**Kick-off: carrier gas purifier**

Laboratories with gas chromatographs lose columns and measuring time to oxygen, water and hydrocarbons in their carrier gas. We will make them an inline gas purifier: a base that stays piped into the line, and a filter cartridge that the user replaces.

**Use**
- Helium, hydrogen, nitrogen or argon, 2 to 12 bar, up to 8 L/min, in a room at 10 to 35 °C.
- A cartridge lasts a year at 100 mL/min, with 0.5 ppm of oxygen and 3 ppm of water in the gas.
- The user can see from the bench, without power, when it is spent.
- One person changes it by hand, without tools and with the supply on, over the whole pressure range. No room air may enter the supply line while the cartridge is off.
- It must be impossible to fit it with the flow reversed.

**Room and connections**
- At most 90 mm wide, 130 mm deep with its tube fittings, and 320 mm high.
- Under 900 g complete, because many users stand it on the instrument's lid.
- Ports are G1/8 to ISO 228. We deliver it with ends for 1/8 in metal tube. Most users pipe from behind, some from below through the shelf.
- It stands free or is held by two M5 screws.

**Volume and cost**
We plan 5,000 complete units a year. Factory cost should stay under 90 euros, of which the cartridge, thrown away every year, may take 30.

**Who makes it**
Our own shop, which makes precision gas fittings and small plastic mouldings. Its mills have three axes and its lathes have no driven tools. There is one nitrogen cabinet for packing, so work inside it must be short.

Please come back with a layout, the reasons for it, and a plain list of what it does not meet.

The designer's answer:

**What a year on the line means**

1. **Loads.** I design for 15 bar, a quarter above the line's 12. A year at 0.1 L/min is 52,600 L of gas, which carries 26 mL of oxygen and about 0.12 g of water.

**Getting gas in and out of something that lifts off**

2. **Both connections are underneath.** A straight cartridge with a fitting at each end would fit in 320 mm, but the user would break two tube joints with spanners at every change. Two columns side by side need two shells and two sets of seals. I choose one upright column: gas rises through the beds and returns down a central tube. The 7 mm tube takes 38 mm², about a tenth of the bed's section.

3. **The valves stay in the base.** Valves in the cartridge would be thrown away yearly, against a 30 euro limit. The cartridge has two 0.1 mm PTFE films instead, and hollow pins in the base pierce them. Each pin slides in a screwed-in stainless stub, with an FKM ring that shuts in a 60° cone. The stroke is 1.6 mm. The spring rate is 73,000 × 0.6⁴ / (8 × 4.9³ × 5) = 2.0 N/mm, which gives 6 N shut and 9 N open.

4. **The heights set the sequence.** The valves are shut after 1.6 mm of lift. The first nose ring leaves its socket at 5.6 mm, so air meets shut valves. The cartridge vents there, while the nut still has more than one turn of thread.

5. **One way round only.** A 5 mm dowel stands 28 mm above the seat; the shut pins reach 17.2 mm. If a wrongly turned foot drops a socket over the dowel, the retainer 10.3 mm up stops it. Held level, the foot then hangs about 17.4 mm high, just clear of the points.

**Holding it down by hand**

6. **A screwed ring nut.** Gas lifts the cartridge with 2 × 78.5 mm² × 1.5 MPa = 236 N. With a bayonet, the user would push against 188 N at 12 bar while twisting. An M48 x 2 nut does the pushing, and its lead angle of 0.8° lets friction hold it. It is moulded in PA6-GF30 with ten ribs for the hand.

**A pressure vessel that can be read**

7. **Clear polycarbonate shell.** Metal would hide the indicators. Glass would need separate threaded ends. The wall is thinnest, 2.2 mm, just below the dome: 1.5 × 20.8 / (2 × 2.18) = 7.2 MPa mean hoop stress, against the 14 MPa that I allow for long loading. Pressure pushes the shell off its foot with 625 mm² × 1.5 MPa = 940 N, carried by 6 mm of M33 x 1.5 thread.

8. **The indicators sit in an empty chamber.** Two indicator fills lie low in the glass tube, above the nut and below the beds, so they are read through shell and glass.

9. **Order of the beds.** Carbon, copper getter, then molecular sieve: about 58 mL. More sieve fills the tube, 9.5 g in all. Polycarbonate lets water vapour through, so the sieve comes last.

**A light base that does not leak**

10. **Aluminium block.** Its volume is about 158 cm³: 430 g in 6061, but 1.26 kg in stainless, over the limit for the whole unit. It is milled from wrought stock, because pores in a casting can leak.

11. **Four ports, two straight channels.** Each 4.5 mm channel runs in from the rear port, through the underside port, to a valve well. The unused port is plugged. The underside plugs are recessed and clear the bench by 0.6 mm.

12. **Foot.** An aluminium foot closes the shell with two 25 x 2 O-rings and holds the films and the tube. Its outlet passage slants at 33° and is drilled through the tube's socket, so no cross hole needs plugging.

**Making 5,000 a year**

- Block: three milling set-ups (below, above, rear); boss thread on a lathe.
- Foot: turned, sockets milled, passages drilled in a jig, since the lathes have no driven tools.
- Stubs, pins and retainers: turned from bar. Seat and guide are cut in one chucking. Pins are then drilled in a jig and ground to a three-edged point.
- Shell: moulded, with drafted walls, a gate at the apex and an unscrewing thread sleeve.
- Nut: moulded on an unscrewing core.
- White ABS label sleeve, LDPE screw-hole caps and LDPE pin cap: moulded, with thin walls.
- Films: cut from skived PTFE as plain discs.
- Tube: cut from drawn glass, lower end bevelled.
- Springs: coiled from 0.6 mm stainless wire.

**Bought**

O-rings, E-clips, dowel, warning label, port plugs and gaskets, tube connectors with ferrules and nuts, sintered frits and discs, felt, and all granules.

**Assembly**

1. Put a seat ring on each pin, pass the pin up through its stub, and add spring, clip and outer rings.
2. Press the dowel into the block. Screw in the valves and add the face rings.
3. Fit gaskets, plugs, connectors and hole caps, and stick on the warning label. Leak-test the base.
4. Outside the cabinet, fit the foot with frits, films, retainers and O-rings.
5. Under nitrogen, pack the tube. Stand it in the upturned shell, add felt, sieve, getter and carbon, and snap in the porous support.
6. Screw on the foot and lock the thread with epoxy, outside the O-rings. Glue on the sleeve and leak-test.
7. Pack the base with the nut holding its pin cap, and the cartridge separately, since fitting pierces the films. On the bench, the user pipes the base, takes off nut and cap, stands the cartridge on the base, slips the nut over and tightens.

**Check against the brief**

| Target | Verdict |
|---|---|
| 12 bar | To be proof-tested. At 15 bar the shell's hoop stress is about half of what I allow |
| 8 L/min | To be tested. The pins' 1.5 mm bores are the narrowest passages: 25 m/s with nitrogen at 2 bar, 11 mbar per velocity head. Beds and frits add to that |
| 10 to 35 °C | Met; I design for 5 to 40 °C, and polycarbonate and FKM both suit it |
| One year | To be tested. I estimate 100 mL of oxygen capacity. With what passes the shell, the 9.5 g of sieve must take about 1.3 g of water, 14% of its weight |
| Visible when spent | Met for water, by colour change. Not shown for oxygen: some passes the shell beyond the getter and may turn the indicator early. **Missed** for hydrocarbons: nothing shows when the carbon is spent. I know of no cheap indicator for them: will you accept changing the cartridge by a date set for the user's flow? |
| By hand, no tools | To be tested. At 12 bar, gas and springs load the nut with 188 + 18 = 206 N, before the face rings: about 2 N·m at a friction of 0.2 |
| Supply on, whole range | **Missed.** Above about 7 bar (estimate) a seat ring may stay in its cone, so the line must be lowered first. Before release, the loose ring must become a rubber seal bonded to the pin, tested at 12 bar. Its section and its bond to the steel are still to be worked out, and the model still has the loose ring |
| No air in the line | The order is right: valves shut 4.0 mm of lift before a ring leaves. The bonded seal's tightness is to be tested |
| Cannot be reversed | Met for the cartridge. The base's ports are alike, so the line itself can still be piped backwards: the block still needs inlet and outlet marks |
| 90 x 130 x 320 mm | Met: 80 x 117 x 290 mm |
| Under 900 g | Met: under 800 g, estimated |
| G1/8, 1/8 in tube, rear or below, M5 | Met: two G1/8 ports behind, two below, connectors for 1/8 in tube, two 5.5 mm holes for M5; stands free on 80 x 95 mm |
| Short work under nitrogen | Not shown: packing and closing must be timed |
| 90 and 30 euros | Not costed. Valves kept in the base, a moulded shell and film seals serve it |

**Trade-offs and open points**

- An estimated 1.2 g of water a year passes the shell, ten times what the gas brings. Some oxygen passes too, so the life test must run in room air. What enters beyond the getter must be worked out; if it matters, getter must replace some of the tube's sieve.
- The outlet's nose ring seals only 0.2 mm of travel before its pin meets the film. The tolerances must still be added up; if they exceed that, the ring must sit higher.
- The pin points are sharp and exposed while the cartridge is off. A loose cap covers them whenever the base stands empty. It is 31 mm wide and 30 mm deep inside, to clear the face rings and the 28 mm dowel, and the ring nut holds it by a flange of 45 x 4 mm, like the foot's. The model shows the cartridge fitted, so the cap isn't in it. The points stay bare during the change itself, so a yellow label on the block, beside the nut, warns of them. Is that enough for you, or must a guard be added?
- The cartridge vents into the room at each change. For hydrogen, the amount and a safe outlet must be worked out before release.
- Some air is trapped at each change. I expect a purge of about 4 minutes at 400 mL/min, and longer ahead of a mass spectrometer.

design.py (build123d, millimetres) builds the pieces and their assembly, and ends with product, the parts list, where each made piece names the folder of its shop programs. Its other words: bodies: what moves as one, the first standing still; joins: how the copies of a body hold; joints: a tree, each at 0 in the pose drawn; after: joints that move first; holds_by: the pair that keeps a setting, or hand, or load; stops: copies that meet at the end of a range; followers: pushed along until they touch; springs: their two ends; order: each copy with the way it comes from, and how far; show: about six seconds of the product at work; comes_out: pulls right out; yearly: how many are made in a year; spec: the ratings, loads, sizes and flows of such a product; tolerances: datums, sizes and fits that matter, by piece.

FILE: design.py
"""Quick-change carrier gas purifier: a clear cartridge that a ring nut holds on a valved block."""
from math import radians, tan

from build123d import *


# Block
BLOCK_W, BLOCK_L, BLOCK_H, EDGE = 80, 95, 20, 0.5
BOSS_D, BOSS_PITCH, BOSS_Z = 48, 2, 32  # ISO M48 x 2
BOSS_RELIEF_D, BOSS_RELIEF_W = 45, 4
MOUNT_Y = 39
LEAD_IN = 0.3  # at close fits
MOUNT_D, MOUNT_BORE_D, MOUNT_BORE_H = 5.5, 10, 10  # for ISO 4762 M5 bench screws
VALVE_X, WELL_D, WELL_Z = 8, 11, 9  # inlet at -x, outlet at +x
PORT_D, PORT_PITCH, PORT_DRILL = 9.728, 0.907, 8.8  # ISO 228 G1/8
PORT_X, PORT_Z, PLUG_Y, PORT_TAP_H, PORT_H, CHANNEL_D = 12, 12, 20, 9, 11, 4.5
GASKET_BORE, GASKET_D, GASKET_T = 10.2, 13.5, 1  # DIN 7603 10 x 13.5, on the face of each port
COLLAR_D, PLUG_COLLAR_H, PLUG_L = 14, 3, 8  # DIN 908 G1/8
PLUG_RECESS_D, PLUG_SUNK = 19, GASKET_T + PLUG_COLLAR_H + 0.6  # the plugs clear the bench
DOWEL_D, DOWEL_HOLE_D, DOWEL_L, DOWEL_Y, DOWEL_HOLE_H = 5, 4.98, 40, -8, 13
DOWEL_PROUD = 28  # pressed to this height: even in a socket it holds a wrongly turned foot above the pins

# Valves, drawn open, heights from the top of the boss
SHANK_D, SHANK_PLAY, SHANK_LOW = 14, 0.04, -7
STUB_THREAD_D, STUB_PITCH, STUB_LOW, STUB_RELIEF_D, STUB_RELIEF_W = 12, 1, -15.5, 10.6, 2  # ISO M12 x 1
STUB_TAP_H = 1.5 * STUB_PITCH - STUB_LOW
FLATS_AF, FLATS_Z, FLATS_H = 8, 1.2, 3.5  # for a thin spanner: each valve unscrews as a unit
SOCKET_D, NOSE_D, NOSE_H = 10, 9.8, 9.3
FACE_RING_D, FACE_CORD, SHANK_TOP = 9.5, 2, -1.7  # stretched on the nose, squeezed 15%
CORD, GLAND_H, GLAND_W = 1.5, 1.2, 2  # these O-rings are squeezed 20%
SHANK_RING_D, NOSE_RING_D, SEAT_RING_D = 11, 7.5, 3  # O-ring bores
SHANK_RING_Z, INLET_RING_Z, OUTLET_RING_Z = -4.6, 7.3, 6.5  # both nose rings seal before the pins meet the films
CHAMBER_D, GUIDE_D, POCKET_D, POCKET_Z = 8, 4, 5.8, 3.5
SEAT_D, SEAT_ANGLE = 6.6, 30  # the seat ring shuts in this cone, and the poppet stops on its rim
SEAT_Z = (GUIDE_D - SEAT_D) / 2 / tan(radians(SEAT_ANGLE))
STROKE, OVERTRAVEL = 1.6, 0.4
STEM_D, POPPET_D, POPPET_H, NECK_D, NECK_W = 3.92, 7.3, 1.5, 3.1, 1.6
POPPET_Z = SEAT_Z - STROKE
KEEPER_D, KEEPER_LAND = 4.5, 0.1  # this collar draws the seat ring out of the cone against the line pressure
KEEPER_Z = POPPET_Z + NECK_W + KEEPER_LAND
KEEPER_TOP = KEEPER_Z + (KEEPER_D - STEM_D) / 2
CLIP_Z, CLIP_T, CLIP_GROOVE_D, CLIP_GROOVE_W = NOSE_H + OVERTRAVEL, 0.6, 3.2, 0.65  # DIN 6799 3.2
POINT_Z, POINT_ANGLE, FACETS = 15.6, 30, (60, 180, 300)  # a centred point with three cutting edges
PIN_BORE_D, PIN_BORE_X, PIN_BORE_TILT, PIN_BORE_L = 1.5, 0.9, 6, 16.2  # it opens beside the point
SIDE_HOLE_D, SIDE_HOLE_Z = 1.5, -0.7
SPRING_WIRE, SPRING_D, SPRING_COILS, SPRING_FREE = 0.6, 5.5, 5, 10.8
SPRING_L = CLIP_Z - POCKET_Z

# Foot, heights from its underside
FLANGE_D, FLANGE_H, FLANGE_BREAK = 45, 4, 0.2
FOOT_THREAD_D, FOOT_PITCH, FOOT_THREAD_Z = 33, 1.5, 13  # ISO M33 x 1.5
FOOT_RELIEF_D, FOOT_RELIEF_W = 30.8, 3
SPIGOT_D, SPIGOT_Z, CONE_Z, CONE_TOP_D, FOOT_H = 27.9, 17, 27.5, 9, 33.5
FOOT_RING_ZS, FOOT_RING_D, FOOT_CORD, FOOT_GLAND_W = (21, 25), 25, 2, 2.65
SOCKET_H = CLIP_Z + CLIP_T
RETAINER_D, RETAINER_TIGHT, RETAINER_BORE, RETAINER_H = 9.5, 0.04, 4.5, 1.5
FILM_D, FILM_T, FILM_LIP_H, FILM_RING_D = 9.4, 0.1, 1, 5
FILM_Z = SOCKET_H + RETAINER_H
FILM_SHOULDER_Z = FILM_Z + FILM_T  # the retainer is pressed home and pinches the film's rim here
FILM_GLAND_D, FILM_GLAND_Z = FILM_RING_D + 2 * CORD, FILM_SHOULDER_Z + GLAND_H
RECESS_D, RECESS_Z, FRIT_Z, FRIT_H, RISER_D = 5, 21, 16.5, 2, 2
KEY_HOLE_D, KEY_HOLE_H = DOWEL_D + 0.5, DOWEL_PROUD + 0.3
TUBE_SOCKET_D, TUBE_Z, TUBE_RING_Z, TUBE_LEAD_IN = 7.2, 27, 31, 0.6
SUMP_D = 3.5  # leaves a ledge under the indicator support
SLANT_D, SLANT_X, SLANT_Z, SLANT_ANGLE, SLANT_L = 2, 1.6, 26.9, 33, 9.5

# Shell and its filling, heights from its rim
SHELL_Z, SHELL_H = BOSS_Z + FLANGE_H, 252.5
RIM_D, RIM_H, FLARE_H, SHELL_THREAD_H, LEAD_IN_Z = 41, 3, 16, 9.5, 14
SHELL_D, SHELL_TOP_D = 36.6, 24.6
NOTCHES, NOTCH_W, NOTCH_H = 4, 4, 1  # hold the moulding while its thread is unscrewed
SEAL_D, STEP_Z, STEP_D, BED_D, BED_TOP_D = 28.3, 81, 26, 24.8, 20.6
SUPPORT_H, CARBON_TOP = 3, 110
BEAD_D, BEAD_FLANK = 25.75, 1  # the bed support snaps over this bead, which is low enough to strip
GETTER_TOP, BED_TOP = 203, 235  # the sieve comes last, and also takes the water that passes the wall
DOME_Z, ROOF = 240.8, 2.2  # domed against the pressure
GATE_PAD_D, GATE_ROOM = 4, 0.6  # the sprue is cut off here, and the sleeve clears its stump
FIN_T, FIN_ROOT_T, FIN_Z = 1, 1.5, 238  # crossed fins in the dome
NEST_D, NEST_Z, NEST_TOP = 7.3, 244, 247  # they centre and stop the tube
SLEEVE_H, SLEEVE_WALL, SLEEVE_R, GLUE_GAP = 51, 1.2, 1.8, 0.05
SLEEVE_Z = SHELL_H + GATE_ROOM + SLEEVE_WALL - SLEEVE_H

# Centre tube and its filling, from the bottom up
TUBE_D, TUBE_BORE = 7, 5
TUBE_END_D, TUBE_BEVEL_H = 6.1, 1  # ground, so that the cut end spares its O-ring
TUBE_END_PLAY = 1
TUBE_L = FLANGE_H + NEST_TOP - TUBE_END_PLAY - TUBE_Z  # it runs on up through the beds
INDICATOR_SUPPORT_H, MOISTURE_H, SPACER_H, OXYGEN_H = 6.5, 21, 8, 20
TUBE_SIEVE_H = TUBE_L - INDICATOR_SUPPORT_H - MOISTURE_H - OXYGEN_H - 3 * SPACER_H  # packed full, so nothing shifts
INDICATOR_SUPPORT_D = 4.8
FRIT_D, WAD_D, SUPPORT_D, SUPPORT_BORE = 5.05, 5.5, 26.2, 6.8  # all grip their seats

# Ring nut, heights from its lower edge
NUT_Z, NUT_H, NUT_D, NUT_TOP_D, NUT_MOUTH_D = 21, 40, 54.5, 51.5, 37.5
SKIRT_H, RIBS, FLUTE_W, FLUTE_DEPTH, RIB_DROP, NUT_R = 19, 10, 8, 1.5, 1.5, 1.2
NUT_BORE_D, NUT_BORE_TOP_D, NUT_THREAD_H, LIP_H = 42.6, 42, 13, 3

# Hole cap
CAP_D, CAP_RIM_H, CAP_H = 15, 1.2, 1.5
CAP_PLUG_H, CAP_GRIP_H, CAP_WALL, CAP_TIGHT = 4.5, 3, 1, 0.02
PRY_W, PRY_DEPTH, PRY_H = 4, 1.8, 0.6  # a notch under the rim takes a nail or a small screwdriver
CAP_RIBS, CAP_RIB_R, CAP_RIB_PROUD = 6, 0.5, 0.2  # these crush ribs give the grip

# Warning label
LABEL_W, LABEL_L, LABEL_T = 24, 14, 0.1
LABEL_X, LABEL_Y = 22, -38  # beside the nut, in sight with the cartridge on or off

# Twin-ferrule connector for 1/8 in tube, heights from the port face
LINE_D, LINE_THREAD_D, LINE_PITCH = 3.2, 7.94, 1.27  # 5/16-20
CONNECTOR_IN, CONNECTOR_HEX_Z, CONNECTOR_NOSE_Z, CONNECTOR_OUT = PLUG_L - GASKET_T, 2.5, 7.5, 16
FERRULE_D, FERRULE_SUNK, FERRULE_PROUD, BACK_FERRULE_H = 6, 2.5, 1.5, 2
CONNECTOR_AF, TUBE_NUT_AF, TUBE_NUT_Z, TUBE_NUT_H = 12.7, 11.1, 10, 12

ON_BASE = (Align.CENTER, Align.CENTER, Align.MIN)
VALVES = [(-VALVE_X, 0), (VALVE_X, 0)]
MOUNTS = [(0, -MOUNT_Y), (0, MOUNT_Y)]
PLUGS = [(-PORT_X, PLUG_Y), (PORT_X, PLUG_Y)]
REAR_PORTS = [Location((x, BLOCK_L / 2, PORT_Z), (-90, 0, 0)) for x in (-PORT_X, PORT_X)]
UNDER_PORTS = [Location((x, y, PLUG_SUNK), (180, 0, 0)) for x, y in PLUGS]


def turned(*outline):
    """A solid of revolution about z, from (diameter, height) corners."""
    with BuildPart() as body:
        with BuildSketch(Plane.XZ):
            with BuildLine():
                Polyline([(d / 2, z) for d, z in outline], close=True)
            make_face()
        revolve(axis=Axis.Z)
    return body.part


def domed(apex, *outline):
    """The same, closed by a dome from the last corner to the height apex."""
    corners = [(d / 2, z) for d, z in outline]
    with BuildPart() as body:
        with BuildSketch(Plane.XZ):
            with BuildLine():
                Polyline((0, apex), *corners)
                TangentArc((0, apex), corners[-1], tangent=(1, 0))
            make_face()
        revolve(axis=Axis.Z)
    return body.part


def ring(bore, d, z, h):
    return turned((bore, z), (d, z), (d, z + h), (bore, z + h))


def drill_point(d):
    return d / 2 / tan(radians(59))


def drilled(d, depth):
    """A blind hole down from z = 0, with the drill's point."""
    return turned((0, 0), (d, 0), (d, -depth), (0, -depth - drill_point(d)))


def shell_d(z):
    return SHELL_D + (SHELL_TOP_D - SHELL_D) * (z - FLARE_H) / (SHELL_H - FLARE_H)


def bed_d(z):
    return BED_D + (BED_TOP_D - BED_D) * (z - STEP_Z) / (SHELL_H - ROOF - STEP_Z)


def make_block():
    relief_z, lead = BLOCK_H + BOSS_RELIEF_W, (BOSS_D - BOSS_RELIEF_D) / 2
    boss = turned((0, BLOCK_H), (BOSS_RELIEF_D, BLOCK_H), (BOSS_RELIEF_D, relief_z), (BOSS_D, relief_z),
                  (BOSS_D, BOSS_Z - lead), (BOSS_RELIEF_D, BOSS_Z), (0, BOSS_Z))
    port = drilled(PORT_DRILL, PORT_H) + ring(0, PORT_D, -PORT_TAP_H, PORT_TAP_H)
    well, channel = drilled(WELL_D, BOSS_Z - WELL_Z), drilled(CHANNEL_D, BLOCK_L / 2)
    dowel_pilot = drilled(DOWEL_D - 0.2, DOWEL_HOLE_H + 1)
    with BuildPart() as block:
        Box(BLOCK_W, BLOCK_L, BLOCK_H, align=ON_BASE)
        fillet(block.edges().filter_by(Axis.Z), 2 * EDGE)
        chamfer(block.edges().group_by(Axis.Z)[0] + block.edges().group_by(Axis.Z)[-1], EDGE)
        add(boss)
        with Locations((0, 0, BOSS_Z)):
            with Locations(*VALVES):
                CounterSinkHole(SHANK_D / 2, SHANK_D / 2 + EDGE, -SHANK_LOW, 60)
                Hole(STUB_THREAD_D / 2, STUB_TAP_H)
                add(well, mode=Mode.SUBTRACT)
            with Locations((0, DOWEL_Y)):
                CounterSinkHole(DOWEL_HOLE_D / 2, DOWEL_D / 2 + EDGE, DOWEL_HOLE_H, 60)
                add(dowel_pilot, mode=Mode.SUBTRACT)
        with Locations((0, 0, BLOCK_H)), Locations(*MOUNTS):
            CounterBoreHole(MOUNT_D / 2, MOUNT_BORE_D / 2, MOUNT_BORE_H)
        with Locations(*REAR_PORTS, *UNDER_PORTS):
            add(port, mode=Mode.SUBTRACT)
        with Locations(*PLUGS):
            Cylinder(PLUG_RECESS_D / 2, PLUG_SUNK, align=ON_BASE, mode=Mode.SUBTRACT)
        with Locations(*REAR_PORTS):
            add(channel, mode=Mode.SUBTRACT)
    return block.part


def make_stub(ring_z):
    shank_d, relief_z, lead = SHANK_D - SHANK_PLAY, SHANK_LOW - STUB_RELIEF_W, (STUB_THREAD_D - STUB_RELIEF_D) / 2
    body = turned((CHAMBER_D, STUB_LOW), (STUB_RELIEF_D, STUB_LOW), (STUB_THREAD_D, STUB_LOW + lead), (STUB_THREAD_D, relief_z),
                  (STUB_RELIEF_D, relief_z), (STUB_RELIEF_D, SHANK_LOW), (shank_d - LEAD_IN, SHANK_LOW), (shank_d, SHANK_LOW + EDGE),
                  (shank_d, SHANK_TOP), (NOSE_D, SHANK_TOP), (NOSE_D, NOSE_H - EDGE), (NOSE_D - 2 * EDGE, NOSE_H), (POCKET_D, NOSE_H),
                  (POCKET_D, POCKET_Z), (GUIDE_D, POCKET_Z), (GUIDE_D, 0), (SEAT_D, SEAT_Z), (CHAMBER_D, SEAT_Z))
    grooves = [ring(d - 2 * GLAND_H, d + 1, z - GLAND_W / 2, GLAND_W)
               for d, z in ((SHANK_D, SHANK_RING_Z), (SOCKET_D, ring_z))]
    with BuildPart() as stub:
        add(body)
        add(grooves, mode=Mode.SUBTRACT)
        with BuildSketch(Plane.XY.offset(FLATS_Z)):
            Circle(SHANK_D / 2)
            Rectangle(FLATS_AF, FLATS_AF, mode=Mode.SUBTRACT)
        extrude(amount=FLATS_H, mode=Mode.SUBTRACT)
    return stub.part


def make_inlet_stub():
    return make_stub(INLET_RING_Z)


def make_outlet_stub():
    return make_stub(OUTLET_RING_Z)


def make_valve_pin():
    body = turned((0, POPPET_Z - POPPET_H), (POPPET_D, POPPET_Z - POPPET_H), (POPPET_D, POPPET_Z), (KEEPER_D, POPPET_Z),
                  (KEEPER_D, KEEPER_Z), (STEM_D, KEEPER_TOP), (STEM_D, POINT_Z), (0, POINT_Z))
    grooves = [ring(NECK_D, POPPET_D, POPPET_Z, NECK_W),
               ring(CLIP_GROOVE_D, POPPET_D, SOCKET_H - CLIP_GROOVE_W, CLIP_GROOVE_W)]
    bore = Location((PIN_BORE_X, 0, POINT_Z), (0, PIN_BORE_TILT, 0)) * drilled(PIN_BORE_D, PIN_BORE_L)
    with BuildPart() as pin:
        add(body)
        add([*grooves, bore], mode=Mode.SUBTRACT)
        with Locations(Location((0, 0, SIDE_HOLE_Z), (0, 90, 0))):
            Hole(SIDE_HOLE_D / 2)
        # The edges slit the film and fold it aside, so that no slug blocks the bore.
        for facet in FACETS:
            split(bisect_by=Plane(Pos(Z=POINT_Z) * Rot(Z=facet) * Rot(Y=90 - POINT_ANGLE)), keep=Keep.BOTTOM)
    return pin.part


def make_foot():
    relief_z = FLANGE_H + FOOT_RELIEF_W
    body = turned((0, 0), (FLANGE_D - 2 * EDGE, 0), (FLANGE_D, EDGE), (FLANGE_D, FLANGE_H - FLANGE_BREAK),
                  (FLANGE_D - 2 * FLANGE_BREAK, FLANGE_H), (FOOT_RELIEF_D, FLANGE_H), (FOOT_RELIEF_D, relief_z),
                  (FOOT_THREAD_D, relief_z), (FOOT_THREAD_D, FOOT_THREAD_Z), (SPIGOT_D, SPIGOT_Z), (SPIGOT_D, CONE_Z),
                  (CONE_TOP_D, FOOT_H), (TUBE_SOCKET_D + 2 * TUBE_LEAD_IN, FOOT_H), (TUBE_SOCKET_D, FOOT_H - TUBE_LEAD_IN),
                  (TUBE_SOCKET_D, TUBE_Z), (SUMP_D, TUBE_Z), (0, TUBE_Z - drill_point(SUMP_D)))
    recess, key_hole = drilled(RECESS_D, RECESS_Z), drilled(KEY_HOLE_D, KEY_HOLE_H)
    grooves = [ring(FOOT_RING_D, FLANGE_D, z - FOOT_GLAND_W / 2, FOOT_GLAND_W) for z in FOOT_RING_ZS]
    grooves.append(ring(0, TUBE_D + 2 * GLAND_H, TUBE_RING_Z - GLAND_W / 2, GLAND_W))
    slant = Location((SLANT_X, 0, SLANT_Z), (0, -SLANT_ANGLE, 0)) * Pos(0, 0, 1) * drilled(SLANT_D, SLANT_L + 1)
    with BuildPart() as foot:
        add(body)
        add([*grooves, slant], mode=Mode.SUBTRACT)
        with Locations(Rot(180, 0, 0)):
            with Locations(*VALVES):
                CounterSinkHole(SOCKET_D / 2, SOCKET_D / 2 + EDGE, SOCKET_H, 60)
                CounterBoreHole(FILM_GLAND_D / 2, RETAINER_D / 2, FILM_SHOULDER_Z, FILM_GLAND_Z)
                add(recess, mode=Mode.SUBTRACT)
                with Locations((0, 0, -FILM_GLAND_Z)):
                    CounterSinkHole(RECESS_D / 2, (RECESS_D + LEAD_IN) / 2, FRIT_H, 60)
            with Locations(VALVES[0]):
                Hole(RISER_D / 2)
            with Locations((0, -DOWEL_Y)):
                CounterSinkHole(KEY_HOLE_D / 2, KEY_HOLE_D / 2 + EDGE, KEY_HOLE_H, 60)
                add(key_hole, mode=Mode.SUBTRACT)
    return foot.part


def make_seal_retainer():
    d = RETAINER_D + RETAINER_TIGHT
    return turned((RETAINER_BORE, 0), (d, 0), (d, RETAINER_H - LEAD_IN), (d - LEAD_IN, RETAINER_H), (RETAINER_BORE, RETAINER_H))


def make_port_seal():
    """As pierced: the pin has turned the middle of the film up into a lip."""
    lip_d, lip_z = GUIDE_D + 2 * FILM_T, FILM_T + FILM_LIP_H
    return turned((GUIDE_D, 0), (FILM_D, 0), (FILM_D, FILM_T), (lip_d, FILM_T), (lip_d, lip_z), (GUIDE_D, lip_z))


def rim_notches():
    with BuildPart() as notches:
        with BuildSketch():
            with PolarLocations((FOOT_THREAD_D + RIM_D) / 4, NOTCHES):
                Rectangle((RIM_D - FOOT_THREAD_D) / 2 + 2, NOTCH_W)
        extrude(amount=NOTCH_H, taper=10)
    return notches.part


def dome_fins():
    """A funnel that leads the tube's end into its nest; the gas goes over between the fins."""
    room = domed(SHELL_H - ROOF / 2, (0, NEST_TOP), (NEST_D, NEST_TOP), (NEST_D + 0.2, NEST_Z),
                 (bed_d(FIN_Z) + EDGE, FIN_Z), (bed_d(DOME_Z) + ROOF, DOME_Z))
    with BuildPart() as fins:
        with BuildSketch(Plane.XY.offset(FIN_Z)):
            Rectangle(SHELL_TOP_D, FIN_T)
            Rectangle(FIN_T, SHELL_TOP_D)
        with BuildSketch(Plane.XY.offset(SHELL_H)):
            Rectangle(SHELL_TOP_D, FIN_ROOT_T)
            Rectangle(FIN_ROOT_T, SHELL_TOP_D)
        loft()
        add(room, mode=Mode.INTERSECT)
    return fins.part


def make_shell():
    seat_z = STEP_Z - SUPPORT_H
    outside = domed(SHELL_H, (0, 0), (RIM_D, 0), (RIM_D, RIM_H), (SHELL_D, FLARE_H), (shell_d(DOME_Z), DOME_Z))
    inside = domed(SHELL_H - ROOF, (0, 0), (FOOT_THREAD_D, 0), (FOOT_THREAD_D, SHELL_THREAD_H), (SEAL_D, LEAD_IN_Z),
                   (SEAL_D - 0.2, CONE_Z - FLANGE_H), (STEP_D, seat_z - 2 * BEAD_FLANK), (BEAD_D, seat_z - BEAD_FLANK),
                   (STEP_D, seat_z), (STEP_D, STEP_Z), (BED_D, STEP_Z), (bed_d(DOME_Z), DOME_Z))
    gate_pad = turned((0, SHELL_H - 1), (GATE_PAD_D + 2, SHELL_H - 1), (GATE_PAD_D, SHELL_H), (0, SHELL_H))
    notches, fins = rim_notches(), dome_fins()
    with BuildPart() as shell:
        add(outside)
        add([inside, notches], mode=Mode.SUBTRACT)
        add([fins, gate_pad])
    return shell.part


def make_top_sleeve():
    mouth, end = shell_d(SLEEVE_Z) + 2 * GLUE_GAP, SHELL_TOP_D + 2 * GLUE_GAP
    body = turned((mouth, 0), (mouth + 2 * SLEEVE_WALL, 0), (end + 2 * SLEEVE_WALL, SLEEVE_H), (0, SLEEVE_H),
                  (0, SLEEVE_H - SLEEVE_WALL), (end, SLEEVE_H - SLEEVE_WALL))
    with BuildPart() as sleeve:
        add(body)
        inner, outer = sleeve.edges().filter_by(GeomType.CIRCLE).sort_by(Axis.Z)[-2:]
        fillet(outer, SLEEVE_R)
        fillet(inner, SLEEVE_R - SLEEVE_WALL)
    return sleeve.part


def make_ring_nut():
    shoulder, lip, rib_top = SHELL_Z - NUT_Z, NUT_H - LIP_H, NUT_H - RIB_DROP
    ribbed = turned((0, 0), (NUT_D, 0), (NUT_TOP_D, rib_top), (0, rib_top))
    crown = turned((0, 0), (NUT_D - 2 * FLUTE_DEPTH, 0), (NUT_TOP_D - 2 * FLUTE_DEPTH, NUT_H), (0, NUT_H))
    bore = turned((0, 0), (BOSS_D + 1, 0), (BOSS_D, 1), (BOSS_D, NUT_THREAD_H), (FLANGE_D + 1, shoulder),
                  (NUT_BORE_D, shoulder), (NUT_BORE_TOP_D, lip), (NUT_MOUTH_D + 0.2, lip), (NUT_MOUTH_D, NUT_H), (0, NUT_H))
    with BuildPart() as nut:
        add(ribbed)
        fillet(nut.edges().sort_by(Axis.Z)[-1], NUT_R)
        with BuildSketch(Plane.XY.offset(SKIRT_H)):
            with PolarLocations(NUT_D / 2, RIBS, start_angle=-90):
                Rectangle(8 * FLUTE_DEPTH, FLUTE_W)
        extrude(amount=NUT_H - SKIRT_H, taper=-1, mode=Mode.SUBTRACT)
        add(crown)
        fillet(nut.edges().sort_by(Axis.Z)[-1], NUT_R)
        add(bore, mode=Mode.SUBTRACT)
        for z in (shoulder, lip):
            corners = nut.edges().filter_by(GeomType.CIRCLE).filter_by_position(Axis.Z, z - 0.01, z + 0.01)
            fillet(corners.sort_by(SortBy.RADIUS)[-1], 1)
    return nut.part


def make_hole_cap():
    r = (MOUNT_BORE_D + CAP_TIGHT) / 2
    with BuildPart() as cap:
        with BuildSketch(Plane.XZ):
            with BuildLine():
                Polyline((0, CAP_H), (0, 0), (r - CAP_WALL - 0.1, 0), (r - CAP_WALL, -CAP_PLUG_H), (r - 0.3, -CAP_PLUG_H),
                         (r, -CAP_GRIP_H), (r, 0), (CAP_D / 2, 0), (CAP_D / 2 - 0.05, CAP_RIM_H))
                TangentArc((0, CAP_H), (CAP_D / 2 - 0.05, CAP_RIM_H), tangent=(1, 0))
            make_face()
        revolve(axis=Axis.Z)
        with Locations((0, 0, -CAP_GRIP_H)), PolarLocations(r + CAP_RIB_PROUD - CAP_RIB_R, CAP_RIBS):
            Cylinder(CAP_RIB_R, CAP_GRIP_H, align=ON_BASE)
        with Locations((CAP_D / 2, 0)):
            Box(2 * PRY_DEPTH, PRY_W, PRY_H, align=ON_BASE, mode=Mode.SUBTRACT)
    return cap.part


def make_centre_tube():
    return turned((TUBE_BORE, 0), (TUBE_END_D, 0), (TUBE_D, TUBE_BEVEL_H), (TUBE_D, TUBE_L), (TUBE_BORE, TUBE_L))


def make_valve_spring():
    return ring(SPRING_D - 2 * SPRING_WIRE, SPRING_D, 0, SPRING_L)


def make_bed(low, high):
    return turned((TUBE_D, 0), (bed_d(low), 0), (bed_d(high), high - low), (TUBE_D, high - low))


def make_bed_support():
    return ring(SUPPORT_BORE, SUPPORT_D, 0, SUPPORT_H)


def make_filter_pad():
    """As squeezed against the fins: it keeps the beds packed and their dust out of the tube."""
    return turned((TUBE_D, 0), (bed_d(BED_TOP), 0), (bed_d(FIN_Z), FIN_Z + LEAD_IN - BED_TOP), (TUBE_D, NEST_Z + LEAD_IN - BED_TOP))


def make_porous_plug(d, h):
    with BuildPart() as plug:
        Cylinder(d / 2, h, align=ON_BASE)
    return plug.part


def make_o_ring(bore, cord=CORD):
    with BuildPart() as o_ring:
        Torus((bore + cord) / 2, cord / 2)
    return o_ring.part


def make_e_clip():
    with BuildPart() as clip:
        with BuildSketch():
            Circle(3.5)
            Circle(CLIP_GROOVE_D / 2, mode=Mode.SUBTRACT)
            Rectangle(4, 2.7, align=(Align.MIN, Align.CENTER), mode=Mode.SUBTRACT)
        extrude(amount=CLIP_T)
    return clip.part


def make_warning_label():
    with BuildPart() as label:
        Box(LABEL_W, LABEL_L, LABEL_T, align=ON_BASE)
    return label.part


def make_dowel():
    with BuildPart() as dowel:
        Cylinder(DOWEL_D / 2, DOWEL_L, align=ON_BASE)
        chamfer(dowel.edges().filter_by(GeomType.CIRCLE), EDGE)
    return dowel.part


def make_port_gasket():
    return ring(GASKET_BORE, GASKET_D, 0, GASKET_T)


def make_port_plug():
    body = turned((0, -PLUG_L), (PORT_D - 2 * EDGE, -PLUG_L), (PORT_D, EDGE - PLUG_L), (PORT_D, 0), (COLLAR_D, 0),
                  (COLLAR_D, PLUG_COLLAR_H - EDGE), (COLLAR_D - 2 * EDGE, PLUG_COLLAR_H), (0, PLUG_COLLAR_H))
    with BuildPart() as plug:
        add(body)
        with BuildSketch(Plane.XY.offset(PLUG_COLLAR_H)):
            RegularPolygon(5 / 2, 6, major_radius=False)
        extrude(amount=-5, mode=Mode.SUBTRACT)
    return plug.part


def make_connector():
    body = turned((0, -CONNECTOR_IN), (PORT_D, -CONNECTOR_IN), (PORT_D, GASKET_T), (COLLAR_D, GASKET_T), (COLLAR_D, CONNECTOR_HEX_Z),
                  (LINE_THREAD_D, CONNECTOR_HEX_Z), (LINE_THREAD_D, CONNECTOR_OUT), (0, CONNECTOR_OUT))
    seat_z = CONNECTOR_OUT - FERRULE_SUNK
    bore = turned((0, -CONNECTOR_IN), (2.3, -CONNECTOR_IN), (2.3, 9), (LINE_D, 9), (LINE_D, seat_z), (3.6, seat_z),
                  (5.4, CONNECTOR_OUT), (0, CONNECTOR_OUT))
    with BuildPart() as connector:
        add(body)
        with BuildSketch(Plane.XY.offset(CONNECTOR_HEX_Z)):
            RegularPolygon(CONNECTOR_AF / 2, 6, major_radius=False, rotation=30)
        extrude(amount=CONNECTOR_NOSE_Z - CONNECTOR_HEX_Z)
        add(bore, mode=Mode.SUBTRACT)
    return connector.part


def make_front_ferrule():
    return turned((LINE_D, -FERRULE_SUNK), (3.6, -FERRULE_SUNK), (5.4, 0), (FERRULE_D, FERRULE_PROUD), (LINE_D, FERRULE_PROUD))


def make_back_ferrule():
    return ring(LINE_D, FERRULE_D, 0, BACK_FERRULE_H)


def make_tube_nut():
    with BuildPart() as nut:
        with BuildSketch():
            RegularPolygon(TUBE_NUT_AF / 2, 6, major_radius=False, rotation=30)
        extrude(amount=TUBE_NUT_H)
        Hole(LINE_THREAD_D / 2, CONNECTOR_OUT + FERRULE_PROUD + BACK_FERRULE_H - TUBE_NUT_Z)
        Hole(LINE_D / 2)
    return nut.part


if __name__ == "__main__":
    inlet, outlet = valves = [Location((x, y, BOSS_Z)) for x, y in VALVES]
    tube_z = BOSS_Z + TUBE_Z
    spacer_z = tube_z + INDICATOR_SUPPORT_H + MOISTURE_H
    wad_zs = [spacer_z, spacer_z + SPACER_H + OXYGEN_H, tube_z + TUBE_L - SPACER_H]
    assembly = Compound(children=[
        Location() * make_block(),  # Block-1
        *[Location((x, y, BLOCK_H)) * make_hole_cap() for x, y in MOUNTS],  # Hole cap
        Location((LABEL_X, LABEL_Y, BLOCK_H)) * make_warning_label(),  # Warning label-1
        Location((0, DOWEL_Y, BOSS_Z + DOWEL_PROUD - DOWEL_L)) * make_dowel(),  # Dowel-1
        *[at * make_port_gasket() for at in UNDER_PORTS + REAR_PORTS],  # Port gasket
        *[at * Pos(Z=GASKET_T) * make_port_plug() for at in UNDER_PORTS],  # Port plug
        *[at * make_connector() for at in REAR_PORTS],  # Connector
        *[at * Pos(Z=CONNECTOR_OUT) * make_front_ferrule() for at in REAR_PORTS],  # Front ferrule
        *[at * Pos(Z=CONNECTOR_OUT + FERRULE_PROUD) * make_back_ferrule() for at in REAR_PORTS],  # Back ferrule
        *[at * Pos(Z=TUBE_NUT_Z) * make_tube_nut() for at in REAR_PORTS],  # Tube nut
        inlet * make_inlet_stub(),  # Inlet stub-1
        outlet * make_outlet_stub(),  # Outlet stub-1
        *[at * make_valve_pin() for at in valves],  # Valve pin
        *[at * Pos(Z=POPPET_Z + CORD / 2) * make_o_ring(SEAT_RING_D) for at in valves],  # Seat O-ring
        *[at * Pos(Z=POCKET_Z) * make_valve_spring() for at in valves],  # Valve spring
        *[at * Pos(Z=CLIP_Z) * make_e_clip() for at in valves],  # E-clip
        *[at * Pos(Z=SHANK_RING_Z) * make_o_ring(SHANK_RING_D) for at in valves],  # Shank O-ring
        *[at * Pos(Z=SHANK_TOP / 2) * make_o_ring(FACE_RING_D, FACE_CORD) for at in valves],  # Face O-ring
        inlet * Pos(Z=INLET_RING_Z) * make_o_ring(NOSE_RING_D),  # Nose O-ring-1
        outlet * Pos(Z=OUTLET_RING_Z) * make_o_ring(NOSE_RING_D),  # Nose O-ring-2
        Location((0, 0, BOSS_Z)) * make_foot(),  # Foot-1
        *[at * Pos(Z=SOCKET_H) * make_seal_retainer() for at in valves],  # Seal retainer
        *[at * Pos(Z=FILM_Z) * make_port_seal() for at in valves],  # Port seal
        *[at * Pos(Z=FILM_GLAND_Z - GLAND_H / 2) * make_o_ring(FILM_RING_D) for at in valves],  # Film O-ring
        inlet * Pos(Z=FRIT_Z) * make_porous_plug(FRIT_D, FRIT_H),  # Inlet dust filter-1
        outlet * Pos(Z=FRIT_Z) * make_porous_plug(FRIT_D, FRIT_H),  # Outlet dust filter-1
        *[Location((0, 0, BOSS_Z + z)) * make_o_ring(FOOT_RING_D, FOOT_CORD) for z in FOOT_RING_ZS],  # Foot O-ring
        Location((0, 0, BOSS_Z + TUBE_RING_Z)) * make_o_ring(TUBE_D),  # Tube O-ring-1
        Location((0, 0, tube_z)) * make_centre_tube(),  # Centre tube-1
        Location((0, 0, tube_z)) * make_porous_plug(INDICATOR_SUPPORT_D, INDICATOR_SUPPORT_H),  # Indicator support-1
        Location((0, 0, tube_z + INDICATOR_SUPPORT_H)) * make_porous_plug(TUBE_BORE, MOISTURE_H),  # Moisture indicator-1
        *[Location((0, 0, z)) * make_porous_plug(WAD_D, SPACER_H) for z in wad_zs],  # Porous plug
        Location((0, 0, wad_zs[0] + SPACER_H)) * make_porous_plug(TUBE_BORE, OXYGEN_H),  # Oxygen indicator-1
        Location((0, 0, wad_zs[1] + SPACER_H)) * make_porous_plug(TUBE_BORE, TUBE_SIEVE_H),  # Tube sieve-1
        Location((0, 0, SHELL_Z)) * make_shell(),  # Shell-1
        Location((0, 0, SHELL_Z + STEP_Z - SUPPORT_H)) * make_bed_support(),  # Bed support-1
        Location((0, 0, SHELL_Z + STEP_Z)) * make_bed(STEP_Z, CARBON_TOP),  # Carbon bed-1
        Location((0, 0, SHELL_Z + CARBON_TOP)) * make_bed(CARBON_TOP, GETTER_TOP),  # Getter bed-1
        Location((0, 0, SHELL_Z + GETTER_TOP)) * make_bed(GETTER_TOP, BED_TOP),  # Sieve bed-1
        Location((0, 0, SHELL_Z + BED_TOP)) * make_filter_pad(),  # Filter pad-1
        Location((0, 0, SHELL_Z + SLEEVE_Z)) * make_top_sleeve(),  # Top sleeve-1
        Location((0, 0, NUT_Z)) * make_ring_nut(),  # Ring nut-1
    ])


def thread(male, d, pitch, start, end, x=0):
    return {"male": male, "d": d, "pitch": pitch, "from": [x, 0, start], "to": [x, 0, end]}


def made(folder, material, finish, **more):
    return {"folder": folder, "material": material, "finish": finish, **more}


def fkm(size):
    return {"bought": f"ORING {size}", "material": "rubber FKM", "finish": "black rubber"}


def stainless(name, grams, **more):
    return {"bought": name, "material": "stainless steel 316", "finish": "stainless steel", "grams": grams, **more}


def medium(name, material, colour, grams):
    return {"bought": f"porous filter medium: {name}", "material": material, "finish": f"{colour} plastic", "grams": grams}


def fit(x, d, z, size):
    return {"at": [x, d / 2, z], "size": size, "ra": 0.8}


def level(x, d, z):
    return {"at": [x, d / 2 - EDGE, z], "place": 0.05}


def valve_datums(face_z, d, z):
    return [[0, -DOWEL_Y, face_z], *[[x, d / 2, z] for x, _ in VALVES]]


def put(copies, way, travel):
    return {"put": copies, "from": way, "travel": travel}


def both(piece):
    return [f"{piece}-1", f"{piece}-2"]


def valve_steps(n, stub):
    return [{"put": [f"Valve pin-{n}"]}, put([f"Seat O-ring-{n}"], UP, 25), put([stub], UP, 35),
            put([f"Valve spring-{n}"], UP, 20), put([f"E-clip-{n}"], [-1, 0, 0], 12),
            put([f"Shank O-ring-{n}"], DOWN, 15), put([f"Nose O-ring-{n}"], UP, 15)]


UP, DOWN, BACK = [0, 0, 1], [0, 0, -1], [0, 1, 0]
SIDES = [(1, "inlet", "Inlet stub-1", -VALVE_X), (2, "outlet", "Outlet stub-1", VALVE_X)]
LIFT = DOWEL_PROUD + 2
UNDO = 360 * LIFT / BOSS_PITCH
STUB_THREAD = thread(True, STUB_THREAD_D, STUB_PITCH, STUB_LOW, SHANK_LOW - STUB_RELIEF_W)
WADS = [f"Porous plug-{n}" for n in (1, 2, 3)]
FRITS = ["Inlet dust filter-1", "Outlet dust filter-1"]
GASKETS = [f"Port gasket-{n}" for n in (1, 2, 3, 4)]
MOUTH_Y = BLOCK_L / 2 + CONNECTOR_NOSE_Z

product = {
    "name": "Quick-change carrier gas purifier on a one-place base",
    "yearly": 5000,
    "pieces": {
        "Block": made("block", "aluminium 6061-T6", "aluminium",
                      threads=[thread(True, BOSS_D, BOSS_PITCH, BOSS_Z, BLOCK_H + BOSS_RELIEF_W),
                               *[thread(False, STUB_THREAD_D, STUB_PITCH, BOSS_Z + SHANK_LOW, BOSS_Z - STUB_TAP_H, x) for x, _ in VALVES]]),
        "Hole cap": made("hole_cap", "LDPE", "black plastic"),
        "Ring nut": made("ring_nut", "PA6-GF30", "#4b505b plastic", threads=[thread(False, BOSS_D, BOSS_PITCH, 0, NUT_THREAD_H)]),
        "Inlet stub": made("inlet_stub", "stainless steel 316", "stainless steel", threads=[STUB_THREAD]),
        "Outlet stub": made("outlet_stub", "stainless steel 316", "stainless steel", threads=[STUB_THREAD]),
        "Valve pin": made("valve_pin", "stainless steel 316", "stainless steel"),
        "Valve spring": made("valve_spring", "stainless spring steel 301", "stainless steel"),
        "Foot": made("foot", "aluminium 6061-T6", "aluminium",
                     threads=[thread(True, FOOT_THREAD_D, FOOT_PITCH, FOOT_THREAD_Z, FLANGE_H + FOOT_RELIEF_W)]),
        "Seal retainer": made("seal_retainer", "aluminium 6061-T6", "aluminium"),
        # Whole until the cartridge is first fitted; it seals in storage, against its O-ring, and not on the pin.
        "Port seal": made("port_seal", "PTFE", "white plastic", set=True),
        "Shell": made("shell", "PC", "clear", threads=[thread(False, FOOT_THREAD_D, FOOT_PITCH, 0, SHELL_THREAD_H)]),
        "Top sleeve": made("top_sleeve", "ABS", "white plastic"),
        "Centre tube": made("centre_tube", "borosilicate glass 3.3", "clear"),
        "Dowel": {"bought": "ISO2338 5x40", "material": "stainless steel 303", "finish": "stainless steel"},
        "E-clip": {"bought": "DIN6799 3.2", "material": "stainless spring steel 301", "finish": "stainless steel"},
        "Warning label": {"bought": "printed polycarbonate label 24 x 14, warning of sharp pins", "material": "PC",
                          "finish": "#f2c230 plastic", "grams": 0.04},
        "Seat O-ring": fkm("3x1.5"), "Nose O-ring": fkm("7.5x1.5"), "Tube O-ring": fkm("7x1.5"),
        "Shank O-ring": fkm("11x1.5"), "Face O-ring": fkm("9.5x2"), "Foot O-ring": fkm("25x2"), "Film O-ring": fkm("5x1.5"),
        "Port gasket": {"bought": "flat sealing ring DIN 7603 10 x 13.5 x 1, soft aluminium", "material": "aluminium 1050-H14",
                        "finish": "aluminium", "grams": 0.17},
        "Port plug": stainless("screw plug DIN908 G1/8, stainless, hexagon socket 5", 7.1,
                               threads=[thread(True, PORT_D, PORT_PITCH, 0, -PLUG_L)]),
        "Connector": stainless("compression connector, G1/8 with sealing collar to 1/8 in tube, with dust frit", 12,
                               threads=[thread(True, PORT_D, PORT_PITCH, GASKET_T, -CONNECTOR_IN),
                                        thread(True, LINE_THREAD_D, LINE_PITCH, CONNECTOR_NOSE_Z, CONNECTOR_OUT)]),
        # The ferrules grip the user's gas line, which is left out
        "Front ferrule": stainless("front ferrule for 1/8 in tube", 0.3),
        "Back ferrule": stainless("back ferrule for 1/8 in tube", 0.3),
        "Tube nut": stainless("compression nut 5/16-20 for 1/8 in tube", 6, threads=[thread(False, LINE_THREAD_D, LINE_PITCH, 0, 8)]),
        **{name: stainless("porous filter medium: sintered stainless frit 5.05 x 2", 0.2)
           for name in ("Inlet dust filter", "Outlet dust filter")},
        "Indicator support": medium("sintered polyethylene plug 4.8 x 6.5", "HDPE", "white", 0.1),
        "Porous plug": medium("glass-fibre felt plug 5.5 x 8", "felt", "white", 0.1),
        "Bed support": medium("sintered polyethylene disc 26.2 x 6.8 x 3", "HDPE", "white", 0.8),
        "Filter pad": medium("glass-fibre felt ring 21 x 7 x 10", "felt", "white", 0.5),
        "Moisture indicator": medium("moisture indicator granules", "silica gel", "#8fae9c", 0.3),
        "Oxygen indicator": medium("oxygen indicator granules", "manganese oxide", "#759885", 0.4),
        "Carbon bed": medium("activated carbon granules", "activated carbon", "#77756f", 6),
        "Getter bed": medium("oxygen getter granules", "copper catalyst", "#33201f", 27),
        "Sieve bed": medium("molecular sieve granules", "zeolite", "#d8cfbc", 7.4),
        "Tube sieve": medium("molecular sieve granules", "zeolite", "#d8cfbc", 2.1),
    },
    "bodies": {
        "base": ["Block-1"],
        "nut": ["Ring nut-1"],
        "cartridge": ["Foot-1", *both("Seal retainer"), *both("Port seal"), *both("Foot O-ring"), *FRITS,
                      "Tube O-ring-1", "Centre tube-1", "Indicator support-1", "Moisture indicator-1", "Oxygen indicator-1",
                      *WADS, "Tube sieve-1", "Shell-1", "Bed support-1", "Sieve bed-1", "Getter bed-1", "Carbon bed-1",
                      "Filter pad-1", "Top sleeve-1", *both("Film O-ring")],
        **{f"{side} pin": [f"Valve pin-{n}", f"Seat O-ring-{n}", f"E-clip-{n}"] for n, side, _, _ in SIDES},
    },
    "joins": [
        *[[copy, "Block-1", "press"] for copy in ["Dowel-1", *both("Hole cap")]],
        *[[copy, "Foot-1", "press"] for copy in [*both("Seal retainer"), *FRITS]],
        # The tube's filling stands between the foot's ledge and the shell's fins, which take the gas surges.
        *[[copy, "Centre tube-1", "press"] for copy in [*WADS, "Bed support-1"]],
        ["Bed support-1", "Shell-1", "snap"], ["Top sleeve-1", "Shell-1", "glue"],
        ["Warning label-1", "Block-1", "glue"],
        ["Shell-1", "Foot-1", "glue"],  # epoxy locks the thread against a twisting hand, outside the O-rings
    ],
    "joints": [
        # The nut is free of its thread after five turns and is lifted the rest of the way
        {"name": "nut", "type": "screw", "on": "base", "moves": "nut", "at": [0, 0, BOSS_Z], "axis": UP,
         "pitch": BOSS_PITCH, "range": [0, UNDO], "comes_out": True},
        # Gas and springs already raise the cartridge behind the nut while it is undone
        {"name": "lift", "type": "slide", "on": "base", "moves": "cartridge", "at": [0, 0, BOSS_Z], "axis": UP,
         "range": [0, LIFT], "after": {"nut": UNDO}, "comes_out": True, "holds_by": "hand"},
        *[{"name": f"{side} valve", "type": "slide", "on": "base", "moves": f"{side} pin", "at": [x, 0, BOSS_Z], "axis": UP,
           "range": [-OVERTRAVEL, STROKE]} for _, side, _, x in SIDES],
    ],
    "stops": [
        {"joint": "nut", "at": 0, "between": ["Ring nut-1", "Foot-1"]},
        {"joint": "lift", "at": 0, "between": ["Foot-1", "Block-1"]},
        *[{"joint": f"{side} valve", "at": at, "between": [f"{piece}-{n}", stub]}
          for n, side, stub, _ in SIDES for at, piece in ((-OVERTRAVEL, "E-clip"), (STROKE, "Valve pin"))],
    ],
    "followers": [{"joint": f"{side} valve", "between": [f"E-clip-{n}", f"Seal retainer-{n}"], "toward": 1} for n, side, _, _ in SIDES],
    "springs": [{"copy": f"Valve spring-{n}", "from": ["base", [x, 0, BOSS_Z + POCKET_Z]],
                 "to": [f"{side} pin", [x, 0, BOSS_Z + CLIP_Z]]} for n, side, _, x in SIDES],
    "order": [
        {"put": ["Block-1"]}, put(["Dowel-1"], UP, 30),
        *[step for n, side, stub, _ in SIDES
          for step in ({"group": side, "steps": valve_steps(n, stub)}, put([f"@{side}"], UP, 30))],
        put(both("Face O-ring"), UP, 25), put(GASKETS[:2], DOWN, 15), put(both("Port plug"), DOWN, 15), put(GASKETS[2:], BACK, 15),
        *[put(both(piece), BACK, 15) for piece in ("Connector", "Front ferrule", "Back ferrule", "Tube nut")],
        put(both("Hole cap"), UP, 20), put(["Warning label-1"], UP, 20),
        # Built upside down under nitrogen; beds and indicators are poured in, not slid in
        {"group": "cartridge", "steps": [
            {"put": ["Shell-1"]},
            {"group": "tube", "steps": [
                {"put": ["Centre tube-1"]}, put([WADS[2]], UP, 10),
                *[put([copy], DOWN, TUBE_L) for copy in ("Tube sieve-1", WADS[1], "Oxygen indicator-1", WADS[0],
                                                         "Moisture indicator-1", "Indicator support-1")]]},
            *[put([copy], DOWN, SHELL_H) for copy in ("@tube", "Filter pad-1", "Sieve bed-1", "Getter bed-1", "Carbon bed-1")],
            put(["Bed support-1"], DOWN, 90),
            {"group": "foot", "steps": [
                {"put": ["Foot-1"]}, put(FRITS, DOWN, 25), put(both("Film O-ring"), DOWN, 20),
                put(both("Port seal"), DOWN, 20), put(both("Seal retainer"), DOWN, 20),
                put(both("Foot O-ring"), UP, 20), put(["Tube O-ring-1"], UP, 10)]},
            put(["@foot"], DOWN, 40), put(["Top sleeve-1"], UP, 60)]},
        put(["@cartridge"], UP, 40), put(["Ring nut-1"], UP, 280),
    ],
    "show": [{"move": {"nut": UNDO}, "seconds": 2}, {"move": {"lift": LIFT}, "seconds": 1},
             {"move": {"lift": 0}, "seconds": 1}, {"move": {"nut": 0}, "seconds": 2}],
    "tolerances": {
        "Block": {"datums": valve_datums(BOSS_Z, SHANK_D, BOSS_Z + SHANK_RING_Z), "features": [
            f for x, _ in VALVES for f in (fit(x, SHANK_D, BOSS_Z + SHANK_RING_Z, "H7"), level(x, SHANK_D, BOSS_Z + SHANK_LOW))]},
        "Foot": {"datums": valve_datums(0, SOCKET_D, INLET_RING_Z), "features": [
            f for x, _ in VALVES for f in (fit(x, SOCKET_D, INLET_RING_Z, "H7"), fit(x, RETAINER_D, SOCKET_H + RETAINER_H / 2, "H7"),
                                           level(x, RETAINER_D, FILM_SHOULDER_Z), level(x, FILM_GLAND_D, FILM_GLAND_Z))]},
        **{stub: {"datums": [[0, SHANK_D / 2 - EDGE, SHANK_LOW]],
                  "features": [fit(0, SHANK_D - SHANK_PLAY, SHANK_TOP - 1, "h8"), level(0, SHANK_D, SHANK_TOP)]}
           for stub in ("Inlet stub", "Outlet stub")},
        "Seal retainer": {"features": [fit(0, RETAINER_D + RETAINER_TIGHT, RETAINER_H / 2, "h6")]},
    },
    "spec": {
        "bar": 15, "range_c": [5, 40], "meets": ["helium", "hydrogen", "nitrogen", "argon"],
        "size": [BLOCK_W, None, 290], "grams": 720,  # both estimated
        "wetted": ["Block-1", "Inlet stub-1", "Outlet stub-1", "Foot-1", "Shell-1", "Centre tube-1", "Tube O-ring-1", *GASKETS,
                   *[copy for piece in ("Connector", "Port plug", "Valve pin", "Valve spring", "E-clip", "Seal retainer", "Port seal",
                                        "Seat O-ring", "Shank O-ring", "Nose O-ring", "Film O-ring", "Foot O-ring")
                     for copy in both(piece)]],  # and all the porous media
        "mates": [*[["Block-1", "G1/8", [x, BLOCK_L / 2, PORT_Z], BACK] for x, _ in PLUGS],
                  *[["Block-1", "G1/8", [x, y, PLUG_SUNK], DOWN] for x, y in PLUGS],
                  *[[copy, "twin-ferrule compression end, 3.18 line"] for copy in both("Connector")], ["Block-1", "bench face"]],
        "loads": [{"in": "Shell-1", "bar": 15}, {"joint": "nut", "newton_metres": 5}],
        "flows": [{"of": "helium", "bar": 15, "in": [-PORT_X, MOUTH_Y, PORT_Z], "out": [PORT_X, MOUTH_Y, PORT_Z], "bore": SIDE_HOLE_D,
                   "open": {"lift": 0}, "shut": {"nut": UNDO, "lift": LIFT, "inlet valve": STROKE, "outlet valve": STROKE}}],
    },
}
